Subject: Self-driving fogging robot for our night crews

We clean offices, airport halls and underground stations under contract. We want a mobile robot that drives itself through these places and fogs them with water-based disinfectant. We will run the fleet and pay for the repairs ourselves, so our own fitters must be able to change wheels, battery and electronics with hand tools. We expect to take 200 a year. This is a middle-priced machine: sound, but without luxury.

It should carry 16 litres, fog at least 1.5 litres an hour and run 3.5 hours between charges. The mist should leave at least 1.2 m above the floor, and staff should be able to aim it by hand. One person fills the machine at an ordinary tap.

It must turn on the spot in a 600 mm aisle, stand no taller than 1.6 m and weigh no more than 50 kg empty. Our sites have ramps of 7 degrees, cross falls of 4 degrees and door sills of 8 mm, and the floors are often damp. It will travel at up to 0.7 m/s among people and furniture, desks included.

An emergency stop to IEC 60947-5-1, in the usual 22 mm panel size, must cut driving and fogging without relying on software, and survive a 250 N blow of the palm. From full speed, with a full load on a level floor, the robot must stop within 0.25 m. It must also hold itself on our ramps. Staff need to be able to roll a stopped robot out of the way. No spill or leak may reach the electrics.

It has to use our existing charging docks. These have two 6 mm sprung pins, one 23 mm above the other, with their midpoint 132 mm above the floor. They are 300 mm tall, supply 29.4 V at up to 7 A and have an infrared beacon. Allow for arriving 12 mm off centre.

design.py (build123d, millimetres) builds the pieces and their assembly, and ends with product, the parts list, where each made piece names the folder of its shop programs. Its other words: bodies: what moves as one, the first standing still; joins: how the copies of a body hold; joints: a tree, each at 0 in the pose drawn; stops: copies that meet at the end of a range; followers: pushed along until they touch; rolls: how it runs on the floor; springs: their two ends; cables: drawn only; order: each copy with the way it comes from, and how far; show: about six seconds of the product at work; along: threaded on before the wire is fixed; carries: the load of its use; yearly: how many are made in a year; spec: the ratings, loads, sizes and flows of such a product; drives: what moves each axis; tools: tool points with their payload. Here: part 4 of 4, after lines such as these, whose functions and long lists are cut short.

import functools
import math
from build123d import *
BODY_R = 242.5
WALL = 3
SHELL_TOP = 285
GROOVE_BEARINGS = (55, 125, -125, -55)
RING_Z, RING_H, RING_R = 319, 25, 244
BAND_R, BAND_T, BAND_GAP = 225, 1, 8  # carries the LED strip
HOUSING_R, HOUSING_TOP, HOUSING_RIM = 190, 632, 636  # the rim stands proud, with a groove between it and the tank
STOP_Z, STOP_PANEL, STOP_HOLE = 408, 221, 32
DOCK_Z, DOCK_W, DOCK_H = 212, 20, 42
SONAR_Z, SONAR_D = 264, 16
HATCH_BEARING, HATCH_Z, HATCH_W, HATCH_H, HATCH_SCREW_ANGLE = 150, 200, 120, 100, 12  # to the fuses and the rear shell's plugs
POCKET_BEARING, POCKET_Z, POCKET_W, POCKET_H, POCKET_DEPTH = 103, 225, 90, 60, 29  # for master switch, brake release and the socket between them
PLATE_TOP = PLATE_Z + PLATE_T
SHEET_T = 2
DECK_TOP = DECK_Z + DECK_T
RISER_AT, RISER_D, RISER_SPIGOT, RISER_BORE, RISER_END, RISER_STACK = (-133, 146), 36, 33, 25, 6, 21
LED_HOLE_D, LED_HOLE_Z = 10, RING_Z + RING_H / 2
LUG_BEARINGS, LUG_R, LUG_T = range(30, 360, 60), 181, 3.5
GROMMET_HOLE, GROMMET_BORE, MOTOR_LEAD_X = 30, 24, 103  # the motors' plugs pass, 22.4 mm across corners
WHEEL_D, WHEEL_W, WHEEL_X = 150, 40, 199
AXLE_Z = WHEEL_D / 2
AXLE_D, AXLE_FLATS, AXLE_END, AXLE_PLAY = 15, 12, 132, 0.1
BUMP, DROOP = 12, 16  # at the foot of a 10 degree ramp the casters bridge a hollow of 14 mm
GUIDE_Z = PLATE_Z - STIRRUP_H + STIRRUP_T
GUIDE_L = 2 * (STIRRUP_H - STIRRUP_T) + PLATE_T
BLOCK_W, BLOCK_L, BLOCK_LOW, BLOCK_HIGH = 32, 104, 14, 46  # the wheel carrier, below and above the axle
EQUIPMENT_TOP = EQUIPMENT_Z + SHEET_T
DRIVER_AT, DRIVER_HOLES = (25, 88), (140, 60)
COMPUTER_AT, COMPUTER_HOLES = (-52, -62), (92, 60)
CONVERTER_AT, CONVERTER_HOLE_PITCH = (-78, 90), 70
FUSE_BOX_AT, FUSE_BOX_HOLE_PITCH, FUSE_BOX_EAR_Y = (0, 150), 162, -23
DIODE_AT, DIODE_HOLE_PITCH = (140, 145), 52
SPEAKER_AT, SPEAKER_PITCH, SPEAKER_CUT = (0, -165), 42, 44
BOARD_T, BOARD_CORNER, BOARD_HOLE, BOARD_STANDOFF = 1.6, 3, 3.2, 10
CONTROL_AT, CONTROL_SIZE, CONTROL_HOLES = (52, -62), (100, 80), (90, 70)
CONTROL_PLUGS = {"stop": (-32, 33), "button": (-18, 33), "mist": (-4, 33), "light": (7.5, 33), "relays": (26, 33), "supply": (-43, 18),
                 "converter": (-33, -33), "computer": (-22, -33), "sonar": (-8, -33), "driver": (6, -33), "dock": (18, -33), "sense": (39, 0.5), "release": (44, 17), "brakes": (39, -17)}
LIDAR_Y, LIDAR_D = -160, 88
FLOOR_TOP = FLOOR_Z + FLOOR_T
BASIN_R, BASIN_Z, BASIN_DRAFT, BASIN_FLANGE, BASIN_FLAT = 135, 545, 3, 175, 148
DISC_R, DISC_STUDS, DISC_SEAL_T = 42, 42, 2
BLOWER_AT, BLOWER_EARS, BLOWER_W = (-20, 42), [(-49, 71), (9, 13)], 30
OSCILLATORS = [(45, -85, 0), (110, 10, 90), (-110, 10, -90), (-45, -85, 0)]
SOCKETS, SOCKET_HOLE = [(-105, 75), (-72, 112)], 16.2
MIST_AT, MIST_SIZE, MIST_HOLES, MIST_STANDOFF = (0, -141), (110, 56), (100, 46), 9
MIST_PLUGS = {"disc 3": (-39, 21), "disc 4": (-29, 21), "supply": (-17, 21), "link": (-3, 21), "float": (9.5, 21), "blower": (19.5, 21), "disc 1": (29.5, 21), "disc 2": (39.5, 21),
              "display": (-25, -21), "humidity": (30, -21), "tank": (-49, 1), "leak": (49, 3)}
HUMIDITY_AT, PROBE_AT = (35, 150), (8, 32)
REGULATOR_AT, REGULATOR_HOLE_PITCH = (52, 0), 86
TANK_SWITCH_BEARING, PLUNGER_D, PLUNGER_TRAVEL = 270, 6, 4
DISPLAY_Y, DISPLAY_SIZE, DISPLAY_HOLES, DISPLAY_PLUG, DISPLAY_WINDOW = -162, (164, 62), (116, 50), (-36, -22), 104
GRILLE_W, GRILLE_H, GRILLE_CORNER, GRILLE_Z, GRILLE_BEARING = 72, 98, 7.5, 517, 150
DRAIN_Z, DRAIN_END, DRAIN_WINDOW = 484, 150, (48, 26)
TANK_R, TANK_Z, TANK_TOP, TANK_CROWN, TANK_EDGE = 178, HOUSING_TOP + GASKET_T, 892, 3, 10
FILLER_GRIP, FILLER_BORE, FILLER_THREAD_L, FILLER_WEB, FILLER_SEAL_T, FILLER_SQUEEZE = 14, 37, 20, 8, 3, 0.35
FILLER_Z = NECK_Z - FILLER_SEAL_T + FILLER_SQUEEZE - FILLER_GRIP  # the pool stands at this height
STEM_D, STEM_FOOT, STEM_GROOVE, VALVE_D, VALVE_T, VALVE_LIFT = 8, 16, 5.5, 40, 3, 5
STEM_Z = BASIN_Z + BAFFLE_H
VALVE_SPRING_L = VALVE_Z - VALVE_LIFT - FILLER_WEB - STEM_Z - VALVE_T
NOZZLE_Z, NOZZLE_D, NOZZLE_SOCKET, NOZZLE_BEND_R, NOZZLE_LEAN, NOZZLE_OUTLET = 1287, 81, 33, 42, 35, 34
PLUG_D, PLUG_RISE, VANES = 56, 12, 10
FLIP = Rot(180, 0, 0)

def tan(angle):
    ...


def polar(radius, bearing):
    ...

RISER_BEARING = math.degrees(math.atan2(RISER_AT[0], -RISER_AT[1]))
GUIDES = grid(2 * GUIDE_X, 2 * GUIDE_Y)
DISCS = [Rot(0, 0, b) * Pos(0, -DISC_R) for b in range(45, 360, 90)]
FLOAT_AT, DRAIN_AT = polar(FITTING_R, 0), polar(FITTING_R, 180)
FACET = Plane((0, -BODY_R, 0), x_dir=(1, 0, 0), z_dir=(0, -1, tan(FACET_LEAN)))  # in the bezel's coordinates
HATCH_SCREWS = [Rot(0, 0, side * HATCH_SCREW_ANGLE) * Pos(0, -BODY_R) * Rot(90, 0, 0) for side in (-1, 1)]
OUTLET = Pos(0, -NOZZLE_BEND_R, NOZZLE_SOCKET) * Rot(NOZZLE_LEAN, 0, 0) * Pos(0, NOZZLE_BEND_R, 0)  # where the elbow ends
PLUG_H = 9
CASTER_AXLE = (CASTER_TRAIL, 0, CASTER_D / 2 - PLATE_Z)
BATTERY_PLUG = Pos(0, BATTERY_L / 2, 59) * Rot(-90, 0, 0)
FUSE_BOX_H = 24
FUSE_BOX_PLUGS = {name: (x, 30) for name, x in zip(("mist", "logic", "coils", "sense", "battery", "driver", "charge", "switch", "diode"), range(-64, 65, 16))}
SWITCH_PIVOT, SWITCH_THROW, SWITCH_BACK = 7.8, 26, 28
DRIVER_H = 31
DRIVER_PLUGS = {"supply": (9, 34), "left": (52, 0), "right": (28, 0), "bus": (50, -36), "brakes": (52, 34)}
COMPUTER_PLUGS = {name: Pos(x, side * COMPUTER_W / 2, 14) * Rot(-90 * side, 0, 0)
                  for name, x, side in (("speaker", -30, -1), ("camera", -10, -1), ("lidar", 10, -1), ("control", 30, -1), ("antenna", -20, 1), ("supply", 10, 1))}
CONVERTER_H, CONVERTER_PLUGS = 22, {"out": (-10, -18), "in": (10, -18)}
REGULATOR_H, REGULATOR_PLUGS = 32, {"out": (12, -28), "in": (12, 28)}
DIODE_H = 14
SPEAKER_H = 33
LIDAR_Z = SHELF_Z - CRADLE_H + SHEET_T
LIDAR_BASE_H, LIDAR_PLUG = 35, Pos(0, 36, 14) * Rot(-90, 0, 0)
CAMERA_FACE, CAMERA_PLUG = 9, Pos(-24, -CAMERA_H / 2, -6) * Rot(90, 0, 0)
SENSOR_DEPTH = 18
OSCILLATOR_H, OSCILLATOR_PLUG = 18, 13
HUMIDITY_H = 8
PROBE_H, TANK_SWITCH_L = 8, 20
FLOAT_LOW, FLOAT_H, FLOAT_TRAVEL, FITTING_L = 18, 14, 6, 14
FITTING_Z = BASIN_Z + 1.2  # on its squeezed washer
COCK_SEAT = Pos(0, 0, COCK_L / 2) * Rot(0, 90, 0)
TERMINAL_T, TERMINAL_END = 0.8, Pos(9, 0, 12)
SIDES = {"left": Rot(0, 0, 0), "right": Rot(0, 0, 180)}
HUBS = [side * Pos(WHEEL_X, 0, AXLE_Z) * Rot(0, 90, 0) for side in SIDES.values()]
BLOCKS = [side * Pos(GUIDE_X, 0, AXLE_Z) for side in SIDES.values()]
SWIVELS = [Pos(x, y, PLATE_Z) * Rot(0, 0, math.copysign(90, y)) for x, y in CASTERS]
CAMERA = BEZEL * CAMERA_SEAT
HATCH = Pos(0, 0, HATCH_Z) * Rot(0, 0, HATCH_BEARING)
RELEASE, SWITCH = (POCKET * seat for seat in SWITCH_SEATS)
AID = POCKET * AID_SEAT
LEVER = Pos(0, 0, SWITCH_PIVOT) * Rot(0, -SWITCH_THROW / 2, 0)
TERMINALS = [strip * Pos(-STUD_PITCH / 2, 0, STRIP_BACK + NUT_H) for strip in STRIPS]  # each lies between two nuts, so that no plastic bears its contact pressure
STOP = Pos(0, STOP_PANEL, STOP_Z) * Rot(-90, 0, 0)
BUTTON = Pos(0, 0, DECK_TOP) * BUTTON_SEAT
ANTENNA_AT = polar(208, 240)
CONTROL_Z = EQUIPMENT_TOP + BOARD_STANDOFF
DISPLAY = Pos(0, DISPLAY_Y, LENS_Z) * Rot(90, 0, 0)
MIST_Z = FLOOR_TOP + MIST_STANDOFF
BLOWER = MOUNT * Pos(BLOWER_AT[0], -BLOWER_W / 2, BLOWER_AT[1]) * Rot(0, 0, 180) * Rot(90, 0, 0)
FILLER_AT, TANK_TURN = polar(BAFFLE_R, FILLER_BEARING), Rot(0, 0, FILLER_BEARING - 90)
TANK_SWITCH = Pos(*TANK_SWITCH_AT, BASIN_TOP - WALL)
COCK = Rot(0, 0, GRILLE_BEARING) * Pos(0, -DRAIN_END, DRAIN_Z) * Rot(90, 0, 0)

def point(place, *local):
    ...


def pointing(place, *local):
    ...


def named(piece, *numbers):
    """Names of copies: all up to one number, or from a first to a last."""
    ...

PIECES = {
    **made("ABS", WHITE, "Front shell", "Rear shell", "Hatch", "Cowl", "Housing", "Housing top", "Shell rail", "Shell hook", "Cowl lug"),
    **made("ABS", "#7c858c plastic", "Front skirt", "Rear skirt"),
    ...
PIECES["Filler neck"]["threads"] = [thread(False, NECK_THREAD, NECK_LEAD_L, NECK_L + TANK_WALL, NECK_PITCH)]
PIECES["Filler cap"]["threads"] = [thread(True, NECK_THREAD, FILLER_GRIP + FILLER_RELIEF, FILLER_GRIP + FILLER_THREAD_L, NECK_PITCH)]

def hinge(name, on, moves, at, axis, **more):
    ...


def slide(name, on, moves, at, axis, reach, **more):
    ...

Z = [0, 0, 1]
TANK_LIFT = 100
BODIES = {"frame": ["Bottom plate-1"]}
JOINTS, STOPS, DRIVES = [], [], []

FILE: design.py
for k, side in enumerate(SIDES, 1):
    BODIES[f"{side} carrier"] = [f"{piece}-{k}" for piece in ("Wheel carrier", "Axle cap", "Hub stator", "Hub encoder reader", "Hub brake")] + named("Guide bush", 4 * k - 3, 4 * k) + named("Axle cap screw", 2 * k - 1, 2 * k) + named("Hub bearing inner ring", 2 * k - 1, 2 * k)
    BODIES[f"{side} wheel"] = [f"{piece}-{k}" for piece in ("Hub rotor", "Hub cover", "Hub magnets", "Hub encoder ring", "Hub brake disc", "Hub tyre")] + named("Hub bearing outer ring", 2 * k - 1, 2 * k)
    JOINTS += [slide(f"{side} suspension", "frame", f"{side} carrier", point(BLOCKS[k - 1], 0, 0, 0), Z, (-DROOP, BUMP)),
               hinge(f"{side} drive", f"{side} carrier", f"{side} wheel", point(HUBS[k - 1], 0, 0, 0), (1, 0, 0))]
    STOPS += [{"joint": f"{side} suspension", "at": BUMP, "between": [f"Wheel carrier-{k}", f"Bump buffer-{k}"]},
              {"joint": f"{side} suspension", "at": -DROOP, "between": [f"Guide bush-{4 * k}", f"Rebound washer-{2 * k - 1}" if k == 1 else "Rebound washer-4"]}]
    DRIVES.append({"joint": f"{side} drive", "by": [f"Hub stator-{k}", f"Hub rotor-{k}"], "rated": 7, "peak": 14, "speed": 600, "brake": True})
for k, swivel in enumerate(SWIVELS, 1):
    BODIES[f"caster fork {k}"], BODIES[f"caster wheel {k}"] = [f"Caster fork-{k}"], [f"Caster wheel-{k}"]
    JOINTS += [hinge(f"swivel {k}", "frame", f"caster fork {k}", point(swivel, 0, 0, 0), Z),
               hinge(f"caster {k}", f"caster fork {k}", f"caster wheel {k}", point(swivel, *CASTER_AXLE), (1, 0, 0))]
BODIES |= {"tank": ["Tank-1", "Tank foot-1", "Filler neck-1", "Filler seal-1", "Filler cap-1", "Valve spring-1", "Pipe socket-1", "Collar-1", "Pipe seal-1", "Mist pipe-1"],
           "valve": ["Valve stem-1", "Valve disc-1"], "nozzle": ["Nozzle-1", "Pipe seal-2"], "lidar head": ["Lidar head-1"], "blower wheel": ["Blower wheel-1"],
           "float": ["Float-1"], "stop head": ["Stop head-1"], "button cap": ["Button cap-1"], "switch lever": ["Switch lever-1"],
           "release lever": ["Release lever-1"], "tank plunger": ["Tank plunger-1"], "stopcock key": ["Stopcock key-1"]}
JOINTS += [
    slide("tank lift", "frame", "tank", (0, 0, TANK_Z), Z, (0, TANK_LIFT), loose=True),
    slide("valve", "tank", "valve", (*FILLER_AT, STEM_Z), Z, (-VALVE_LIFT, 0)),
    hinge("nozzle", "tank", "nozzle", (0, 0, NOZZLE_Z), Z, holds_by=["Pipe seal-2", "Mist pipe-1"], lifts_off=True),  # it pulls off against its O-ring's grip
    hinge("lidar", "frame", "lidar head", (0, LIDAR_Y, SHELL_TOP), Z),
    hinge("blower", "frame", "blower wheel", point(BLOWER, 0, 0, 0), (0, 1, 0)),
    slide("float", "frame", "float", (*FLOAT_AT, BASIN_Z), Z, (0, FLOAT_TRAVEL), holds_by="load"),
    slide("stop", "frame", "stop head", point(STOP, 0, 0, 39), (0, -1, 0), (0, 5), holds_by=["Stop head-1", "Stop body-1"]),  # it latches inside and is twisted free
    slide("power", "frame", "button cap", point(BUTTON, 0, 0, 2), pointing(BUTTON, 0, 0, -1), (0, 3), holds_by=["Button cap-1", "Button body-1"]),
    hinge("master switch", "frame", "switch lever", point(SWITCH, 0, 0, SWITCH_PIVOT), pointing(SWITCH, 0, 1, 0), range=[0, SWITCH_THROW], holds_by=["Switch lever-1", "Switch body-1"]),
    hinge("brake release", "frame", "release lever", point(RELEASE, 0, 0, SWITCH_PIVOT), pointing(RELEASE, 0, 1, 0), range=[0, SWITCH_THROW], holds_by=["Release lever-1", "Release body-1"]),
    slide("tank switch", "frame", "tank plunger", point(TANK_SWITCH, 0, 0, 0), Z, (0, PLUNGER_TRAVEL)),
    hinge("drain", "frame", "stopcock key", point(COCK * COCK_SEAT, 0, 0, 0), pointing(COCK * COCK_SEAT, 0, 0, 1), range=[0, 90], holds_by=["Stopcock key-1", "Stopcock body-1"]),
]
STOPS += [{"joint": "tank lift", "at": 0, "between": ["Tank-1", "Tank gasket-1"]}]
DRIVES += [{"joint": "lidar", "by": ["Lidar base-1", "Lidar head-1"], "rated": 0.01, "peak": 0.02, "speed": 3600},
           {"joint": "blower", "by": ["Blower case-1", "Blower wheel-1"], "rated": 0.01, "peak": 0.02, "speed": 18000}]


def joined(how, many, one):
    return [[name, one, how] for name in many]


JOINS = [
    *[[f"Guide bush-{k}", f"Wheel carrier-{(k + 3) // 4}", "press"] for k in range(1, 9)],
    *[[f"Battery pad-{k}", f"Battery strap-{k}", "glue"] for k in (1, 2)],
    *joined("press", named("Relay", 4) + named("Fuse", 8) + ["Precharge resistor-1"], "Fuse box-1"),  # blades in spring contacts
    *joined("press", named("Unit nut", 10) + named("Board standoff", 4), "Equipment plate-1"),
    *joined("press", named("Cradle stud", 4), "Lidar shelf-1"),
    *joined("press", named("Mount nut", 4) + named("Board standoff", 5, 8), "Atomizer floor-1"),
    *[[f"Strip stud-{k}", f"Charging strip-{(k + 1) // 2}", "press"] for k in range(1, 5)],
    *[[f"Rail insert-{k}", f"Shell rail-{(k - 1) % 4 + 1}", "press"] for k in range(1, 9)],  # knurled and melted in
    *joined("press", named("Hatch insert", 2), "Hatch frame-1"),
    *joined("glue", named("Shell rail", 2, 3) + named("Shell hook", 4) + ["Contact carrier-1", "Dock receiver-1", "Rear sonar-1", "Hatch frame-1", "Switch pocket-1"], "Rear shell-1"),
    *joined("glue", ["Shell rail-1", "Shell rail-4", "Sensor bezel-1"], "Front shell-1"),
    ["Sensor window-1", "Sensor bezel-1", "glue"],
    *joined("glue", ["Light ring-1", "LED band-1"], "Slot ceiling-1"),
    ["LED strip-1", "LED band-1", "glue"],
    ["Antenna-1", "Deck-1", "glue"],
    *joined("glue", named("Cowl lug", 6), "Cowl-1"),
    *joined("glue", ["Humidity sensor-1", "Leak probe-1", "Floor seal-1"], "Atomizer floor-1"),
    *joined("weld", ["Slosh baffle-1", "Air riser-1"], "Basin-1"), ["Downpipe-1", "Drip tray-1", "weld"],  # hot-gas welds, PP to PP
    *joined("glue", ["Housing top-1", "Display frame-1", "Air grille-1", "Cowl seal-1"], "Housing-1"),
    *joined("glue", ["Tank gasket-1", "Basin seal-1"], "Housing top-1"),
    *joined("glue", named("Key pad", 6), "Display board-1"),
    ["Display lens-1", "Display frame-1", "glue"],
    ["Stopcock body-1", "Drain hose-1", "press"],
    *joined("weld", ["Filler neck-1", "Pipe socket-1", "Tank foot-1"], "Tank-1"),  # hot-gas welds, HDPE to HDPE
    ["Collar-1", "Pipe socket-1", "snap"],
    ["Mist pipe-1", "Pipe seal-1", "press"],  # pushed in by hand through the O-ring
    ["Pipe seal-1", "Pipe socket-1", "press"], ["Pipe seal-2", "Nozzle-1", "press"],  # the O-rings lie squeezed in their grooves
    *joined("press", named("Cable bushing", 2), "Bottom plate-1"),  # held by their own barbs
    *joined("clamp", named("Hose clip", 2), "Drain hose-1"),
    ["Drain fitting-1", "Drain hose-1", "press"],
    ["Socket cap-1", "Release socket-1", "press"],
]


# ---------------------------------------------------------------- order of assembly

def put(names, way=None, travel=None):
    """One step; way is where it comes from, or several straight moves from its place outward."""
    step = {"put": [names] if isinstance(names, str) else names}
    if way and travel:
        return {**step, "from": list(way), "travel": travel}
    return {**step, "path": [list(move) for move in way]} if way else step


def above(names, travel=40):
    return put(names, (0, 0, 1), travel)


def below(names, travel=40):
    return put(names, (0, 0, -1), travel)


def group(name, *steps):
    return {"group": name, "steps": list(steps)}


def drive_module(k):
    """Motor, carrier, posts and lower stirrup go up through the plate; springs and upper stirrup follow from above.
    The posts' pilots line the stirrups up before the stirrups' nuts are tightened."""
    two = lambda piece, first=0: named(piece, first + 2 * k - 1, first + 2 * k)
    motor = [name for name in BODIES[f"{list(SIDES)[k - 1]} carrier"] + BODIES[f"{list(SIDES)[k - 1]} wheel"] if name.startswith("Hub")]
    return [
        group(f"carrier {k}", put(f"Wheel carrier-{k}"), above(named("Guide bush", 4 * k - 3, 4 * k - 2)), below(named("Guide bush", 4 * k - 1, 4 * k)), below(motor, 160), below(f"Axle cap-{k}"), below(two("Axle cap screw"))),
        group(f"module {k}", put(f"Stirrup-{2 * k - 1}"), above(two("Guide post"), 70), above(two("Rebound washer"), 130), above(f"@carrier {k}", 180), below(two("Guide screw"))),
        group(f"bridge {k}", put(f"Stirrup-{2 * k}"), below(f"Bump buffer-{k}", 90), above(f"Buffer nut-{k}"),
              above(two("Equipment standoff")), below(two("Standoff nut"), 70)),
        below(f"@module {k}", 120), below(named("Stirrup bolt", 4 * k - 3, 4 * k)), above(two("Suspension spring"), 60), above(f"@bridge {k}", 90),
        above(two("Guide screw", 4)), above(named("Stirrup nut", 4 * k - 3, 4 * k)),
    ]


def inward(bearing):
    return (*[round(-v, 4) for v in polar(1, bearing)], 0)


def rail_in(k):
    return put(f"@rail {k}", [[30 * v for v in inward(GROOVE_BEARINGS[k - 1])], (0, 0, 200)])


def toggle_in(name, place):
    return [put([f"{name} body-1", f"{name} lever-1"], [pointing(place, 0, 0, -13), pointing(place * LEVER, 0, 0, -20)]),
            put(f"{name} nut-1", [pointing(place, 0, 0, 10), pointing(place * LEVER, 0, 0, 30)])]


FRONT, BACK = (0, -1, 0), (0, 1, 0)
BUTTON_OUT, BUTTON_IN = pointing(BUTTON, 0, 0, 1), pointing(BUTTON, 0, 0, -1)
FACET_OUT, CAMERA_IN = pointing(FACET.location, 0, 0, 1), pointing(CAMERA, 0, 0, -1)
HATCH_WAYS = [pointing(HATCH * screw, 0, 0, 1) for screw in HATCH_SCREWS]
ORDER = [
    put("Bottom plate-1"), above(named("Cable bushing", 2)), *drive_module(1), *drive_module(2), above(named("Pillar", 4)), below(named("Pillar screw", 4)),
    above("Battery tray-1", 100), above("Battery-1", 200),
    *[step for k in (1, 2) for step in (group(f"strap {k}", put(f"Battery strap-{k}"), below(f"Battery pad-{k}", 90)), above(f"@strap {k}", 200))],
    above(["Fuse box-1", "Charge diode-1", "Battery stop-1"], 200), above(named("Plate screw", 10)),
    above(named("Relay", 4) + named("Fuse", 8) + ["Precharge resistor-1"]), above("Speaker-1"), above(named("Speaker screw", 4)),
    group("electronics", put("Equipment plate-1"), below(named("Unit nut", 10) + named("Board standoff", 4)), above(named("Equipment grommet", 2)),
          above(["Servo driver-1", "Computer-1", "Converter-1", "Control board-1"]), above(named("Unit screw", 10) + named("Board screw", 4))),
    above("@electronics", 120), above(named("Equipment screw", 4)),
    *[group(f"rail {k}", put(f"Shell rail-{k}"), below(f"Rail insert-{k}", 15), above(f"Rail insert-{k + 4}", 15)) for k in range(1, 5)],
    *[group(f"strip {k}", put(f"Charging strip-{k}"), put(named("Strip stud", 2 * k - 1, 2 * k), BACK, 20)) for k in (1, 2)],
    group("contacts", put("Contact carrier-1"), put("@strip 1", BACK, 20), put("@strip 2", BACK, 20), put(named("Strip nut", 4), FRONT, 20),
          *[put(named(piece, 2), FRONT, 20) for piece in ("Ring terminal", "Terminal washer", "Terminal nut")]),
    group("hatch frame", put("Hatch frame-1"), *[put(f"Hatch insert-{k}", way, 15) for k, way in enumerate(HATCH_WAYS, 1)]),
    group("switches", put("Switch pocket-1"), put("Release socket-1", pointing(AID, 0, 0, -1), 30), put("Socket nut-3", pointing(AID, 0, 0, 1), 30),
          *toggle_in("Switch", SWITCH), *toggle_in("Release", RELEASE), put("Socket cap-1", pointing(AID, 0, 0, 1), 30)),
    group("bezel", put("Sensor bezel-1"), put("Sensor window-1", FACET_OUT, 10), put("Depth camera-1", CAMERA_IN, 30), put(named("Camera screw", 2), CAMERA_IN, 20)),
    group("front", put("Front shell-1"), above("@bezel", 90), rail_in(1), rail_in(4)),
    group("rear", put("Rear shell-1"), rail_in(2), rail_in(3), put(named("Shell hook", 2), inward(GROOVE_BEARINGS[0]), 20), put(named("Shell hook", 3, 4), inward(GROOVE_BEARINGS[3]), 20),
          put("@contacts", [(0, -25, 0), (0, 0, -80)]), put(["Dock receiver-1", "Rear sonar-1"], [(0, -40, 0), (0, 0, 130)]), put("@hatch frame", inward(HATCH_BEARING), 40),
          put("@switches", inward(POCKET_BEARING), 40)),
    above("@front", 220), above("@rear", 220), below(named("Rail screw", 4)),
    put("Hatch-1", inward(HATCH_BEARING + 180), 30), *[put(f"Hatch screw-{k}", way, 20) for k, way in enumerate(HATCH_WAYS, 1)],
    below(named("Skirt standoff", 8)), below("Rear skirt-1", 140), below("Front skirt-1", 140), below(named("Skirt screw", 8)),
    *[below([f"Caster head-{k}", f"Caster fork-{k}", f"Caster wheel-{k}"], 80) for k in range(1, 5)], above(named("Caster nut", 4)),
    group("lidar", put("Lidar cradle-1"), above(["Lidar base-1", "Lidar head-1"]), below(named("Lidar screw", 4))),
    group("shelf", put("Lidar shelf-1"), above(named("Cradle stud", 4)), below("@lidar", 50), below(named("Cradle nut", 4))),
    above("@shelf", 80), above("Slot floor-1", 50), above(named("Rail screw", 5, 8)), above(named("Slot post", 4) + ["Cable riser-1"]),
    group("band", put("LED band-1"), above("LED strip-1")),
    group("light", put("Slot ceiling-1"), above("Light ring-1"), above("@band")),
    group("deck", put("Deck-1"), above(["Riser grommet-1", "Downpipe grommet-1"]), above(named("Atomizer leg", 4)), below(named("Leg screw", 4)), above("Stop bracket-1"), above(named("Bracket screw", 2), 100), below(named("Bracket nut", 2)),
          below(named("Ceiling standoff", 6)), below("@light"), below(named("Ceiling screw", 6))),
    group("tray", put("Drip tray-1"), below("Downpipe-1")),
    above("@deck", 60), above(named("Deck screw", 4), 80), above(named("Tray standoff", 3)), above("@tray", 380), above("Antenna-1", 120), above(named("Tray screw", 3)),
    group("cowl", put("Cowl-1"), *[put(f"Cowl lug-{k}", [[10 * v for v in inward(b)], (0, 0, -40)]) for k, b in enumerate(LUG_BEARINGS, 1)],
          put(["Button body-1", "Button cap-1"], BUTTON_OUT, 45), put("Button nut-1", [[36 * v for v in BUTTON_IN], (0, 0, -80)])),
    above("@cowl", 120), above(named("Lug screw", 6), 130),
    put(["Stop body-1", "Stop head-1"], BACK, 50), put("Stop nut-1", [(0, -60, 0), (0, 0, 100)]), put("Stop contacts-1", [(0, -40, 0), (0, 0, 100)]),
    group("blower", put("Blower mount-1"), put(["Blower case-1", "Blower wheel-1"], BACK, 45), put(named("Blower screw", 2), BACK, 40)),
    group("basin", put("Basin-1"), above("Slosh baffle-1", 100), above("Air riser-1", 110), above(named("Transducer seal", 4) + named("Fitting seal", 2), 100), above(named("Transducer", 4), 110),
          below(named("Transducer nut", 8)), above(["Float stem-1", "Float-1"], 110), above("Drain fitting-1", 120), below(named("Fitting nut", 2)),
          below(["Tank switch-1", "Tank plunger-1"], 110), above("Tank switch nut-1")),
    group("floor", put("Atomizer floor-1"), below(named("Mount nut", 4) + named("Board standoff", 5, 8)), above(named("Column", 4) + named("Oscillator", 4) + ["Hose guide-1"]),
          below(named("Column screw", 4) + named("Oscillator screw", 8) + named("Hose guide screw", 2)), above("@blower"), above("Mist regulator-1"), above(named("Mount screw", 4), 100),
          {"put": ["Floor seal-1"], "in_place": "wound"},
          above(["Mist board-1", "Humidity sensor-1", "Leak probe-1"]), above(named("Board screw", 5, 8)), above(["Power socket-1", "Signal socket-1"]), below(named("Socket nut", 2)), below(["Power plug-1", "Signal plug-1"])),
    above("@floor", 90), above(named("Floor bolt", 4)),
    # The basin stands on the columns' pilots while every lead is plugged from the open sides; the housing is only a cover, with one long lead to its display.
    above("@basin", 120), {"put": ["Drain hose-1"], "in_place": "threaded"}, {"put": named("Hose clip", 2), "along": "Drain hose-1"}, put(["Stopcock body-1", "Stopcock key-1"], inward(GRILLE_BEARING + 180), 25),
    group("keys", put("Display board-1"), put(named("Key pad", 6), FRONT, 15)),
    group("display", put("Display frame-1"), put("@keys", BACK, 30), put(named("Display screw", 4), BACK, 20)),
    group("housing", put("Housing-1"), above("Housing top-1"), put("Air grille-1", [[30 * v for v in inward(GRILLE_BEARING)], (0, 0, -200)]), put("@display", [(0, 20, 0), (0, 0, -170)]), put("Display lens-1", FRONT, 40),
          {"put": ["Cowl seal-1"], "in_place": "wound"}),
    above("@housing", 240), above(named("Housing screw", 4)), above("Tank gasket-1"), above("Basin seal-1"),
    group("cap", put("Valve stem-1"), above("Valve spring-1", 60), above("Filler cap-1", 60), above("Valve disc-1", 20), above("Filler seal-1")),
    group("tank", put("Tank-1"), below("Filler neck-1"), below("Tank foot-1"), above("Pipe socket-1"), above("Pipe seal-1"), above("Collar-1"), below("@cap", 50)),
    above("@tank", 120), above("Mist pipe-1", 50),
    group("nozzle", put("Nozzle-1"), below("Pipe seal-2")), above("@nozzle", 50),
]


# ---------------------------------------------------------------- cables

def cable(d, finish, first, *corners, moves=None):
    """A cable that leaves one plug and enters another (places, with z out of the plug) by way of corners, which it rounds at 4 d.
    A number in place of the first or last corner is a corner that far straight out of the plug. moves: (corner, body) from which on it rides on that body."""
    *corners, last = corners
    way = [first.position, *[Vector(c) if isinstance(c, tuple) else ((last if k else first) * Pos(0, 0, c)).position for k, c in enumerate(corners)], last.position]
    runs = [(b - a).normalized() for a, b in zip(way, way[1:])]
    through = [(0, way[0], runs[0])]
    for k, (corner, before, after) in enumerate(zip(way[1:], runs, runs[1:]), 1):
        cut = 4 * d * tan(before.get_angle(after) / 2)
        through += [(k, corner - before * cut, before), (k, corner + after * cut, after)]
    through.append((len(way), way[-1], runs[-1]))
    return {"d": d, "finish": finish, "through": [[moves[1] if moves and k >= moves[0] else "frame", [round(v, 1) for v in at], [round(v, 3) for v in run]] for k, at, run in through]}


def mouths(place, spots, z):
    return {name: place * Pos(x, y, z) for name, (x, y) in spots.items()}


def over(plug_end, z):
    return (plug_end.position.X, plug_end.position.Y, z)


OUT, HEADER_H = Pos(0, 0, PLUG_H), 7
FUSED = mouths(Pos(*FUSE_BOX_AT, PLATE_TOP), FUSE_BOX_PLUGS, FUSE_BOX_H + PLUG_H)
DRIVER = mouths(Pos(*DRIVER_AT, EQUIPMENT_TOP), DRIVER_PLUGS, DRIVER_H + PLUG_H)
CONVERTER = mouths(Pos(*CONVERTER_AT, EQUIPMENT_TOP), CONVERTER_PLUGS, CONVERTER_H + PLUG_H)
REGULATOR = mouths(Pos(*REGULATOR_AT, FLOOR_TOP), REGULATOR_PLUGS, REGULATOR_H + PLUG_H)
DIODE, PROBE = Pos(*DIODE_AT, PLATE_TOP + DIODE_H) * OUT, Pos(*PROBE_AT, FLOOR_TOP + PROBE_H) * OUT
SWITCH_TABS = Pos(0, 0, -SWITCH_BACK) * FLIP
CONTROL = mouths(Pos(*CONTROL_AT, CONTROL_Z), CONTROL_PLUGS, BOARD_T + HEADER_H)
COMPUTER = {name: Pos(*COMPUTER_AT, EQUIPMENT_TOP) * place * OUT for name, place in COMPUTER_PLUGS.items()}
MIST = mouths(Pos(*MIST_AT, MIST_Z), MIST_PLUGS, BOARD_T + HEADER_H)
PANEL = DISPLAY * Pos(*DISPLAY_PLUG, -HEADER_H) * FLIP
HUMIDITY = Pos(*HUMIDITY_AT, FLOOR_TOP) * Pos(0, -4, HUMIDITY_H) * OUT
LANES = {name: Pos(*RISER_AT) * Pos(*polar(8, RISER_BEARING + turn)) for name, turn in (("antenna", 60), ("button", 120), ("power", 180), ("signal", 240), ("stop", 300))}  # side by side in the riser
UNDER = [Pos(x, y, FLOOR_TOP - 40) * FLIP for x, y in SOCKETS]
INSIDE = [Pos(x, y, FLOOR_TOP + 7.5) for x, y in SOCKETS]
FEEDS, OUTPUTS = [[Pos(x, y, FLOOR_TOP) * Rot(0, 0, turn) * Pos(0, side * OSCILLATOR_PLUG, OSCILLATOR_H) * OUT for x, y, turn in OSCILLATORS] for side in (-1, 1)]
LOW_RUN, MIDDLE_RUN, HIGH_RUN, TOP_RUN, DECK_RUN, RISER_RUN = 246, 254, 263, 274, 376, 388  # heights at which the looms cross each other
FLOOR_RUN, LOOP_RUN, FEED_RUN, MIST_RUN, BASIN_RUN = 472, 484, 494, 512, 522
POWER, MOTOR, SIGNAL, LEAD = "red rubber", "orange rubber", "grey rubber", "black rubber"


def riser(lane, low, high):
    return over(LANES[lane], low), over(LANES[lane], high)


def shell_back(z):
    return Pos(0, BODY_R - SENSOR_DEPTH, z) * Rot(90, 0, 0) * OUT

# Supply rails. The battery gives 25.9 V (21 to 29.4 V) and 26 Ah through its protection board, the 25 A main fuse and the master switch, 2 x 2.5 mm2.
# - Relays 1 and 2 lie in series ahead of the drive and mist rails. Across relay 2 lie relay 4 and the 22 ohm resistor in series: at a start they charge the driver's
#   capacitors for half a second. The control board reads the voltage behind relays 1 and 2, and won't start with a contact welded.
# - The stop button's first NC contact lies in series with the coil of relay 1, its second with those of relays 2 and 4, so either cuts wheels, brakes and mist
#   without software; the computer stays on.
# - Sense lead, 4 x 0.33 mm2, each tap fused in the fuse box: 1 A behind relay 1, 2 A behind relay 2 (it also feeds the brakes) and 2 A from the dock.
# - Drive rail, 20 A fuse, 2 x 2.5 mm2: the servo driver, 2 x 15 A. Each hub motor (5 A, 12 A peak) has one cable for its three phases, Hall sensors, encoder and
#   brake, which slides in a grommet and a bushing and enters the hollow axle. The driver's two low-side brake outputs (24 V, 0.4 A each) hold the brakes open.
# - Without the drive rail the brakes close: 107 N at the tyres stop the full robot in 0.2 m and hold it on 10 degrees.
# - The brake release takes the logic rail off the stop contacts and puts it across both brakes, at the driver's brake plug. With the green button in, and whatever
#   the stop button, the driver and the software do, the robot then rolls at a push of about 15 N and can't drive.
# - The release socket takes a portable 24 V battery with a 2 A fuse of its own. Its plus meets the logic rail's at the brake release, each through a diode, so that
#   neither feeds the other; its minus joins a core of the switch's lead. The brakes then open with the robot's battery flat or the green button off.
# - Mist rail, 7.5 A fuse, 2 x 1.5 mm2 through the riser and the 2-pin plug to the mist regulator (4.8 A at 21 V). Its 24 V, 4 A go by 2 x 1 mm2 to the mist board,
#   whose MOSFETs switch four oscillators (0.9 A each, a lead from each to its disc) and the blower (0.2 A). Their supply is cut without software when the tank
#   lifts 2 mm off its switch. The board reads float switch, leak probe and humidity sensor, and feeds the display board with 5 V. RS485 reaches it through the 4-pin plug.
# - Logic rail, 3 A fuse, 2 x 0.75 mm2: the control board, switched by the green button. It feeds the four relay coils (0.07 A each), the light ring (0.3 A, pulsed
#   down on a full battery) and the converter, and makes 5 V, 1 A for the sonar and the dock receiver and 3.3 V for its controller. RS485 links it to the servo driver,
#   which it stops when its inertial unit feels a knock. At 23.5 V it parks the robot and sheds computer and light: the last 1.5 Ah are kept for the brake release.
# - 12 V, 3 A from the converter: the computer, whose USB ports feed and read lidar and camera; it also drives the speaker and the antenna, and commands the control board.
# - Charge rail, 29.4 V 7 A, 2 x 1.5 mm2: from the dock's contacts through the 10 A fuse, relay 3 and the charge diode, which keeps the battery off the contacts.
#   The dock's sense tap lies ahead of relay 3 and also feeds the control board, which so closes that relay with the battery flat or the green button off.
# - The supplies of both boards end in JST VH plugs; all other leads to them have cores of 0.33 mm2 at most in JST XH and XA plugs, or of 0.2 mm2 in PH plugs.
#   On each board no two plugs share series and number of ways, except those of the four oscillators, which may change places.
# - The atomizer's two cables lie in loops on the deck, and the display's and the camera's leads behind their covers, so that each comes off far enough to be unplugged.
CABLES = [
    cable(6.5, POWER, Pos(0, 0, PLATE_TOP + SHEET_T) * BATTERY_PLUG * OUT, 76, FUSED["battery"]),
    cable(6.5, POWER, FUSED["driver"], over(FUSED["driver"], HIGH_RUN + 3), 28, DRIVER["supply"]),
    *[cable(6, MOTOR, DRIVER[side], over(DRIVER[side], HIGH_RUN), *[(sign * MOTOR_LEAD_X, 0, z) for z in (HIGH_RUN, AXLE_Z)], hub * Pos(0, 0, AXLE_END - WHEEL_X) * FLIP, moves=(2, f"{side} carrier"))
      for side, sign, hub in zip(SIDES, (1, -1), HUBS)],
    cable(6.5, POWER, FUSED["switch"], over(FUSED["switch"], 180), (140, 135, 180), 33, SWITCH * SWITCH_TABS),
    cable(6, POWER, FUSED["diode"], over(FUSED["diode"], 163), over(DIODE, 163), DIODE),
    cable(4, SIGNAL, CONTROL["release"], over(CONTROL["release"], 236), 30, RELEASE * SWITCH_TABS),
    cable(2.5, SIGNAL, AID * Pos(0, 0, -7.5) * FLIP, 32.5, 12, RELEASE * Pos(-4.75, 0) * SWITCH_TABS),
    cable(4, SIGNAL, CONTROL["brakes"], over(CONTROL["brakes"], LOW_RUN), (125, -40, LOW_RUN), (115, 50, MIDDLE_RUN), over(DRIVER["brakes"], HIGH_RUN), DRIVER["brakes"]),
    *[cable(3, finish, FUSED["charge"] * Pos(x, 0), rise, (46 + 6 * x, 206, 137 + rise), (16, 205, terminal.position.Z), 16, terminal * TERMINAL_END)
      for finish, x, rise, terminal in ((POWER, -2, 32, TERMINALS[0]), (LEAD, 2, 18, TERMINALS[1]))],
    cable(4, SIGNAL, FUSED["sense"], over(FUSED["sense"], MIDDLE_RUN), (60, 20, MIDDLE_RUN), over(CONTROL["sense"], MIDDLE_RUN - 12), CONTROL["sense"]),
    cable(4, POWER, FUSED["logic"], over(FUSED["logic"], LOW_RUN), over(CONTROL["supply"], LOW_RUN), CONTROL["supply"]),
    cable(4, SIGNAL, FUSED["coils"], over(FUSED["coils"], LOW_RUN), over(CONTROL["relays"], LOW_RUN), CONTROL["relays"]),
    cable(3, SIGNAL, CONTROL["driver"], over(CONTROL["driver"], MIDDLE_RUN), over(DRIVER["bus"], MIDDLE_RUN), DRIVER["bus"]),
    cable(4, POWER, CONTROL["converter"], over(CONTROL["converter"], LOW_RUN), over(CONVERTER["in"], LOW_RUN), CONVERTER["in"]),
    cable(4, POWER, CONVERTER["out"], over(CONVERTER["out"], LOW_RUN), (-42, 20, LOW_RUN), 32, COMPUTER["supply"]),
    cable(4, SIGNAL, COMPUTER["control"], 23, (30, -135, 240), over(CONTROL["computer"], 240), CONTROL["computer"]),
    cable(4, LEAD, COMPUTER["lidar"], 20, (-42, -132, LOW_RUN), (-36, -85, LOW_RUN), 30, Pos(0, LIDAR_Y, LIDAR_Z) * LIDAR_PLUG * OUT),
    cable(4, LEAD, COMPUTER["camera"], 38, (45, -150, 190), (45, -195, 190), 35, CAMERA * CAMERA_PLUG * OUT),
    cable(3, LEAD, COMPUTER["speaker"], 53, (-82, SPEAKER_AT[1], 166), 20, Pos(*SPEAKER_AT, PLATE_TOP + SPEAKER_H) * OUT),
    cable(3, SIGNAL, CONTROL["sonar"], over(CONTROL["sonar"], TOP_RUN), (0, 160, TOP_RUN), 21, shell_back(SONAR_Z)),
    cable(3, SIGNAL, CONTROL["dock"], over(CONTROL["dock"], TOP_RUN), (10, 200, TOP_RUN), 15, shell_back(DOCK_Z)),
    cable(3, LEAD, COMPUTER["antenna"], 20, (-72, 2, LOW_RUN), (-62, 45, LOW_RUN - 7), (-140, 70, LOW_RUN - 7), *riser("antenna", LOW_RUN, DECK_RUN), 17, Pos(*ANTENNA_AT, DECK_TOP + 12)),
    cable(3, LEAD, CONTROL["light"], over(CONTROL["light"], MIDDLE_RUN), (-70, 135, MIDDLE_RUN), (*RISER_AT, LOW_RUN - 6), (*RISER_AT, LED_HOLE_Z), (*polar(BAND_R + 1.5, RISER_BEARING), LED_HOLE_Z),
          Pos(*polar(BAND_R + 1.2, RISER_BEARING + BAND_GAP / 2), LED_HOLE_Z)),
    cable(4, SIGNAL, CONTROL["stop"], over(CONTROL["stop"], TOP_RUN), (-60, 150, HIGH_RUN + 3), *riser("stop", HIGH_RUN, STOP_Z + 14), 34, STOP * Pos(0, -14, -47) * FLIP),
    cable(4, SIGNAL, CONTROL["button"], over(CONTROL["button"], MIDDLE_RUN), (-97, 115, MIDDLE_RUN), *riser("button", MIDDLE_RUN, RISER_RUN + 10), (-126, 70, RISER_RUN + 10), 20, BUTTON * Pos(0, 0, -37) * FLIP),
    cable(4, SIGNAL, CONTROL["mist"], over(CONTROL["mist"], MIDDLE_RUN), (-85, 122, MIDDLE_RUN), *riser("signal", MIDDLE_RUN, RISER_RUN), (70, 152, DECK_RUN), (70, SOCKETS[1][1], DECK_RUN), over(UNDER[1], DECK_RUN), UNDER[1]),
    cable(6, POWER, FUSED["mist"], over(FUSED["mist"], 175), *riser("power", 175, RISER_RUN), (-120, -60, DECK_RUN), (-60, -60, DECK_RUN), (-60, 30, DECK_RUN), over(UNDER[0], DECK_RUN), UNDER[0]),
    cable(6, POWER, INSIDE[0], over(INSIDE[0], BASIN_RUN), (-30, 48, BASIN_RUN), (30, 48, BASIN_RUN), over(REGULATOR["in"], BASIN_RUN), REGULATOR["in"]),
    cable(5, POWER, REGULATOR["out"], over(REGULATOR["out"], BASIN_RUN), over(MIST["supply"], BASIN_RUN), MIST["supply"]),
    cable(3, SIGNAL, TANK_SWITCH * Pos(0, 0, -TANK_SWITCH_L) * FLIP * OUT, over(TANK_SWITCH, LOOP_RUN), (-140, -60, LOOP_RUN), over(MIST["tank"], LOOP_RUN), MIST["tank"]),
    cable(3, SIGNAL, PROBE, over(PROBE, FLOOR_RUN), (25, 58, FLOOR_RUN), (84, 55, FLOOR_RUN - 6), (84, -60, FLOOR_RUN - 6), over(MIST["leak"], LOOP_RUN), MIST["leak"]),
    cable(4, SIGNAL, INSIDE[1], over(INSIDE[1], FLOOR_RUN), (-72, -50, FLOOR_RUN), (-6, -52, FLOOR_RUN), over(MIST["link"], LOOP_RUN), MIST["link"]),
    *[cable(3, LEAD, FEEDS[k], over(FEEDS[k], FEED_RUN), *via, over(MIST[f"disc {k + 1}"], FEED_RUN), MIST[f"disc {k + 1}"]) for k, via in enumerate(([], [(95, -105, FEED_RUN)], [(-95, -105, FEED_RUN)], []))],
    *[cable(3, "yellow rubber", output, over(output, MIST_RUN), over(disc, MIST_RUN), Pos(0, 0, BASIN_Z + DISC_SEAL_T - 9.3) * disc * FLIP) for output, disc in zip(OUTPUTS, DISCS)],
    cable(3, SIGNAL, Pos(*FLOAT_AT, FITTING_Z - FITTING_L) * FLIP, (*FLOAT_AT, MIST_RUN), over(MIST["float"], MIST_RUN), MIST["float"]),
    cable(3, LEAD, BLOWER * Pos(-36, 0, BLOWER_W / 2) * Rot(0, -90, 0), 29, (15, -55, LOOP_RUN), over(MIST["blower"], LOOP_RUN), MIST["blower"]),
    cable(3, SIGNAL, HUMIDITY, over(HUMIDITY, FLOOR_RUN), (84, 50, FLOOR_RUN), (84, -140, FLOOR_RUN), over(MIST["humidity"], FLOOR_RUN + 3), MIST["humidity"]),
    cable(4, SIGNAL, PANEL, 17, (90, -138, BASIN_RUN), (90, -138, LOOP_RUN), over(MIST["display"], LOOP_RUN), MIST["display"]),
]

product = {
    "name": "Mobile fogging disinfection robot",
    "yearly": 200,
    "pieces": PIECES,
    "bodies": BODIES,
    "joins": JOINS,
    "joints": JOINTS,
    "stops": STOPS,
    "drives": DRIVES,
    "followers": [{"joint": "valve", "between": ["Valve stem-1", "Slosh baffle-1"], "toward": -1}, {"joint": "tank switch", "between": ["Tank plunger-1", "Tank-1"], "toward": 1}],
    "springs": [{"copy": f"Suspension spring-{k}", "from": ["left carrier" if x > 0 else "right carrier", [x, y, AXLE_Z + BLOCK_HIGH]], "to": ["frame", [x, y, GUIDE_Z + GUIDE_L]]} for k, (x, y) in enumerate(GUIDES[::-1], 1)]
    + [{"copy": "Valve spring-1", "from": ["valve", [*FILLER_AT, STEM_Z + VALVE_T]], "to": ["tank", [*FILLER_AT, STEM_Z + VALVE_T + VALVE_SPRING_L]]}],
    "rolls": {"along": [0, -1, 0], "wheels": [["left drive", "Hub tyre-1"], ["right drive", "Hub tyre-2"]] + [[f"caster {k}", f"Caster wheel-{k}"] for k in range(1, 5)]},
    "tools": [{"on": "Tank-1", "at": [0, 0, (TANK_Z + TANK_TOP) / 2], "payload_kg": 16.5}],
    "carries": [{"on": ["Tank-1"], "newtons": 165}],
    "cables": CABLES,
    "order": ORDER,
    "show": [
        {"move": {"power": 3}, "seconds": 0.4},
        {"light": True, "seconds": 0.3},
        {"move": {"roll": 500, "lidar": 1080, "blower": 1440}, "seconds": 2, "steady": True},
        {"move": {"nozzle": 90, "lidar": 1800, "blower": 2520}, "seconds": 1},
        {"move": {"roll": 420, "lidar": 2160, "blower": 2880, **{f"swivel {k}": 180 for k in range(1, 5)}}, "seconds": 0.6},
        {"move": {"roll": 0, "nozzle": 0, "lidar": 3240, "blower": 4320}, "seconds": 1.7, "steady": True},
    ],
    "spec": {
        "size": [2 * RING_R, None, 1400],
        "grams": 41000,
        "loads": [{"on": "Stop bracket-1", "newtons": 250, "way": [0, -1, 0], "at": [0, STOP_PANEL, STOP_Z]}],
        "volts": 25.9, "run_hours": 3.5,
        "flows": [{"of": "air", "in": point(Rot(0, 0, GRILLE_BEARING), DRAIN_WINDOW[0] / 4, WALL - HOUSING_R, DRAIN_Z), "out": point(Pos(0, 0, NOZZLE_Z) * OUTLET * Rot(0, 0, 180 / VANES), PLUG_D / 2 + 5, 0, NOZZLE_OUTLET - 4), "bore": 8},
                  {"of": "water", "in": [*FILLER_AT, TANK_Z + 40], "out": [FILLER_AT[0], FILLER_AT[1] + FILLER_BORE / 2 - 5, FILLER_Z + 3], "open": {"valve": 0}, "shut": {"valve": -VALVE_LIFT}, "bore": 4}],
    },
}
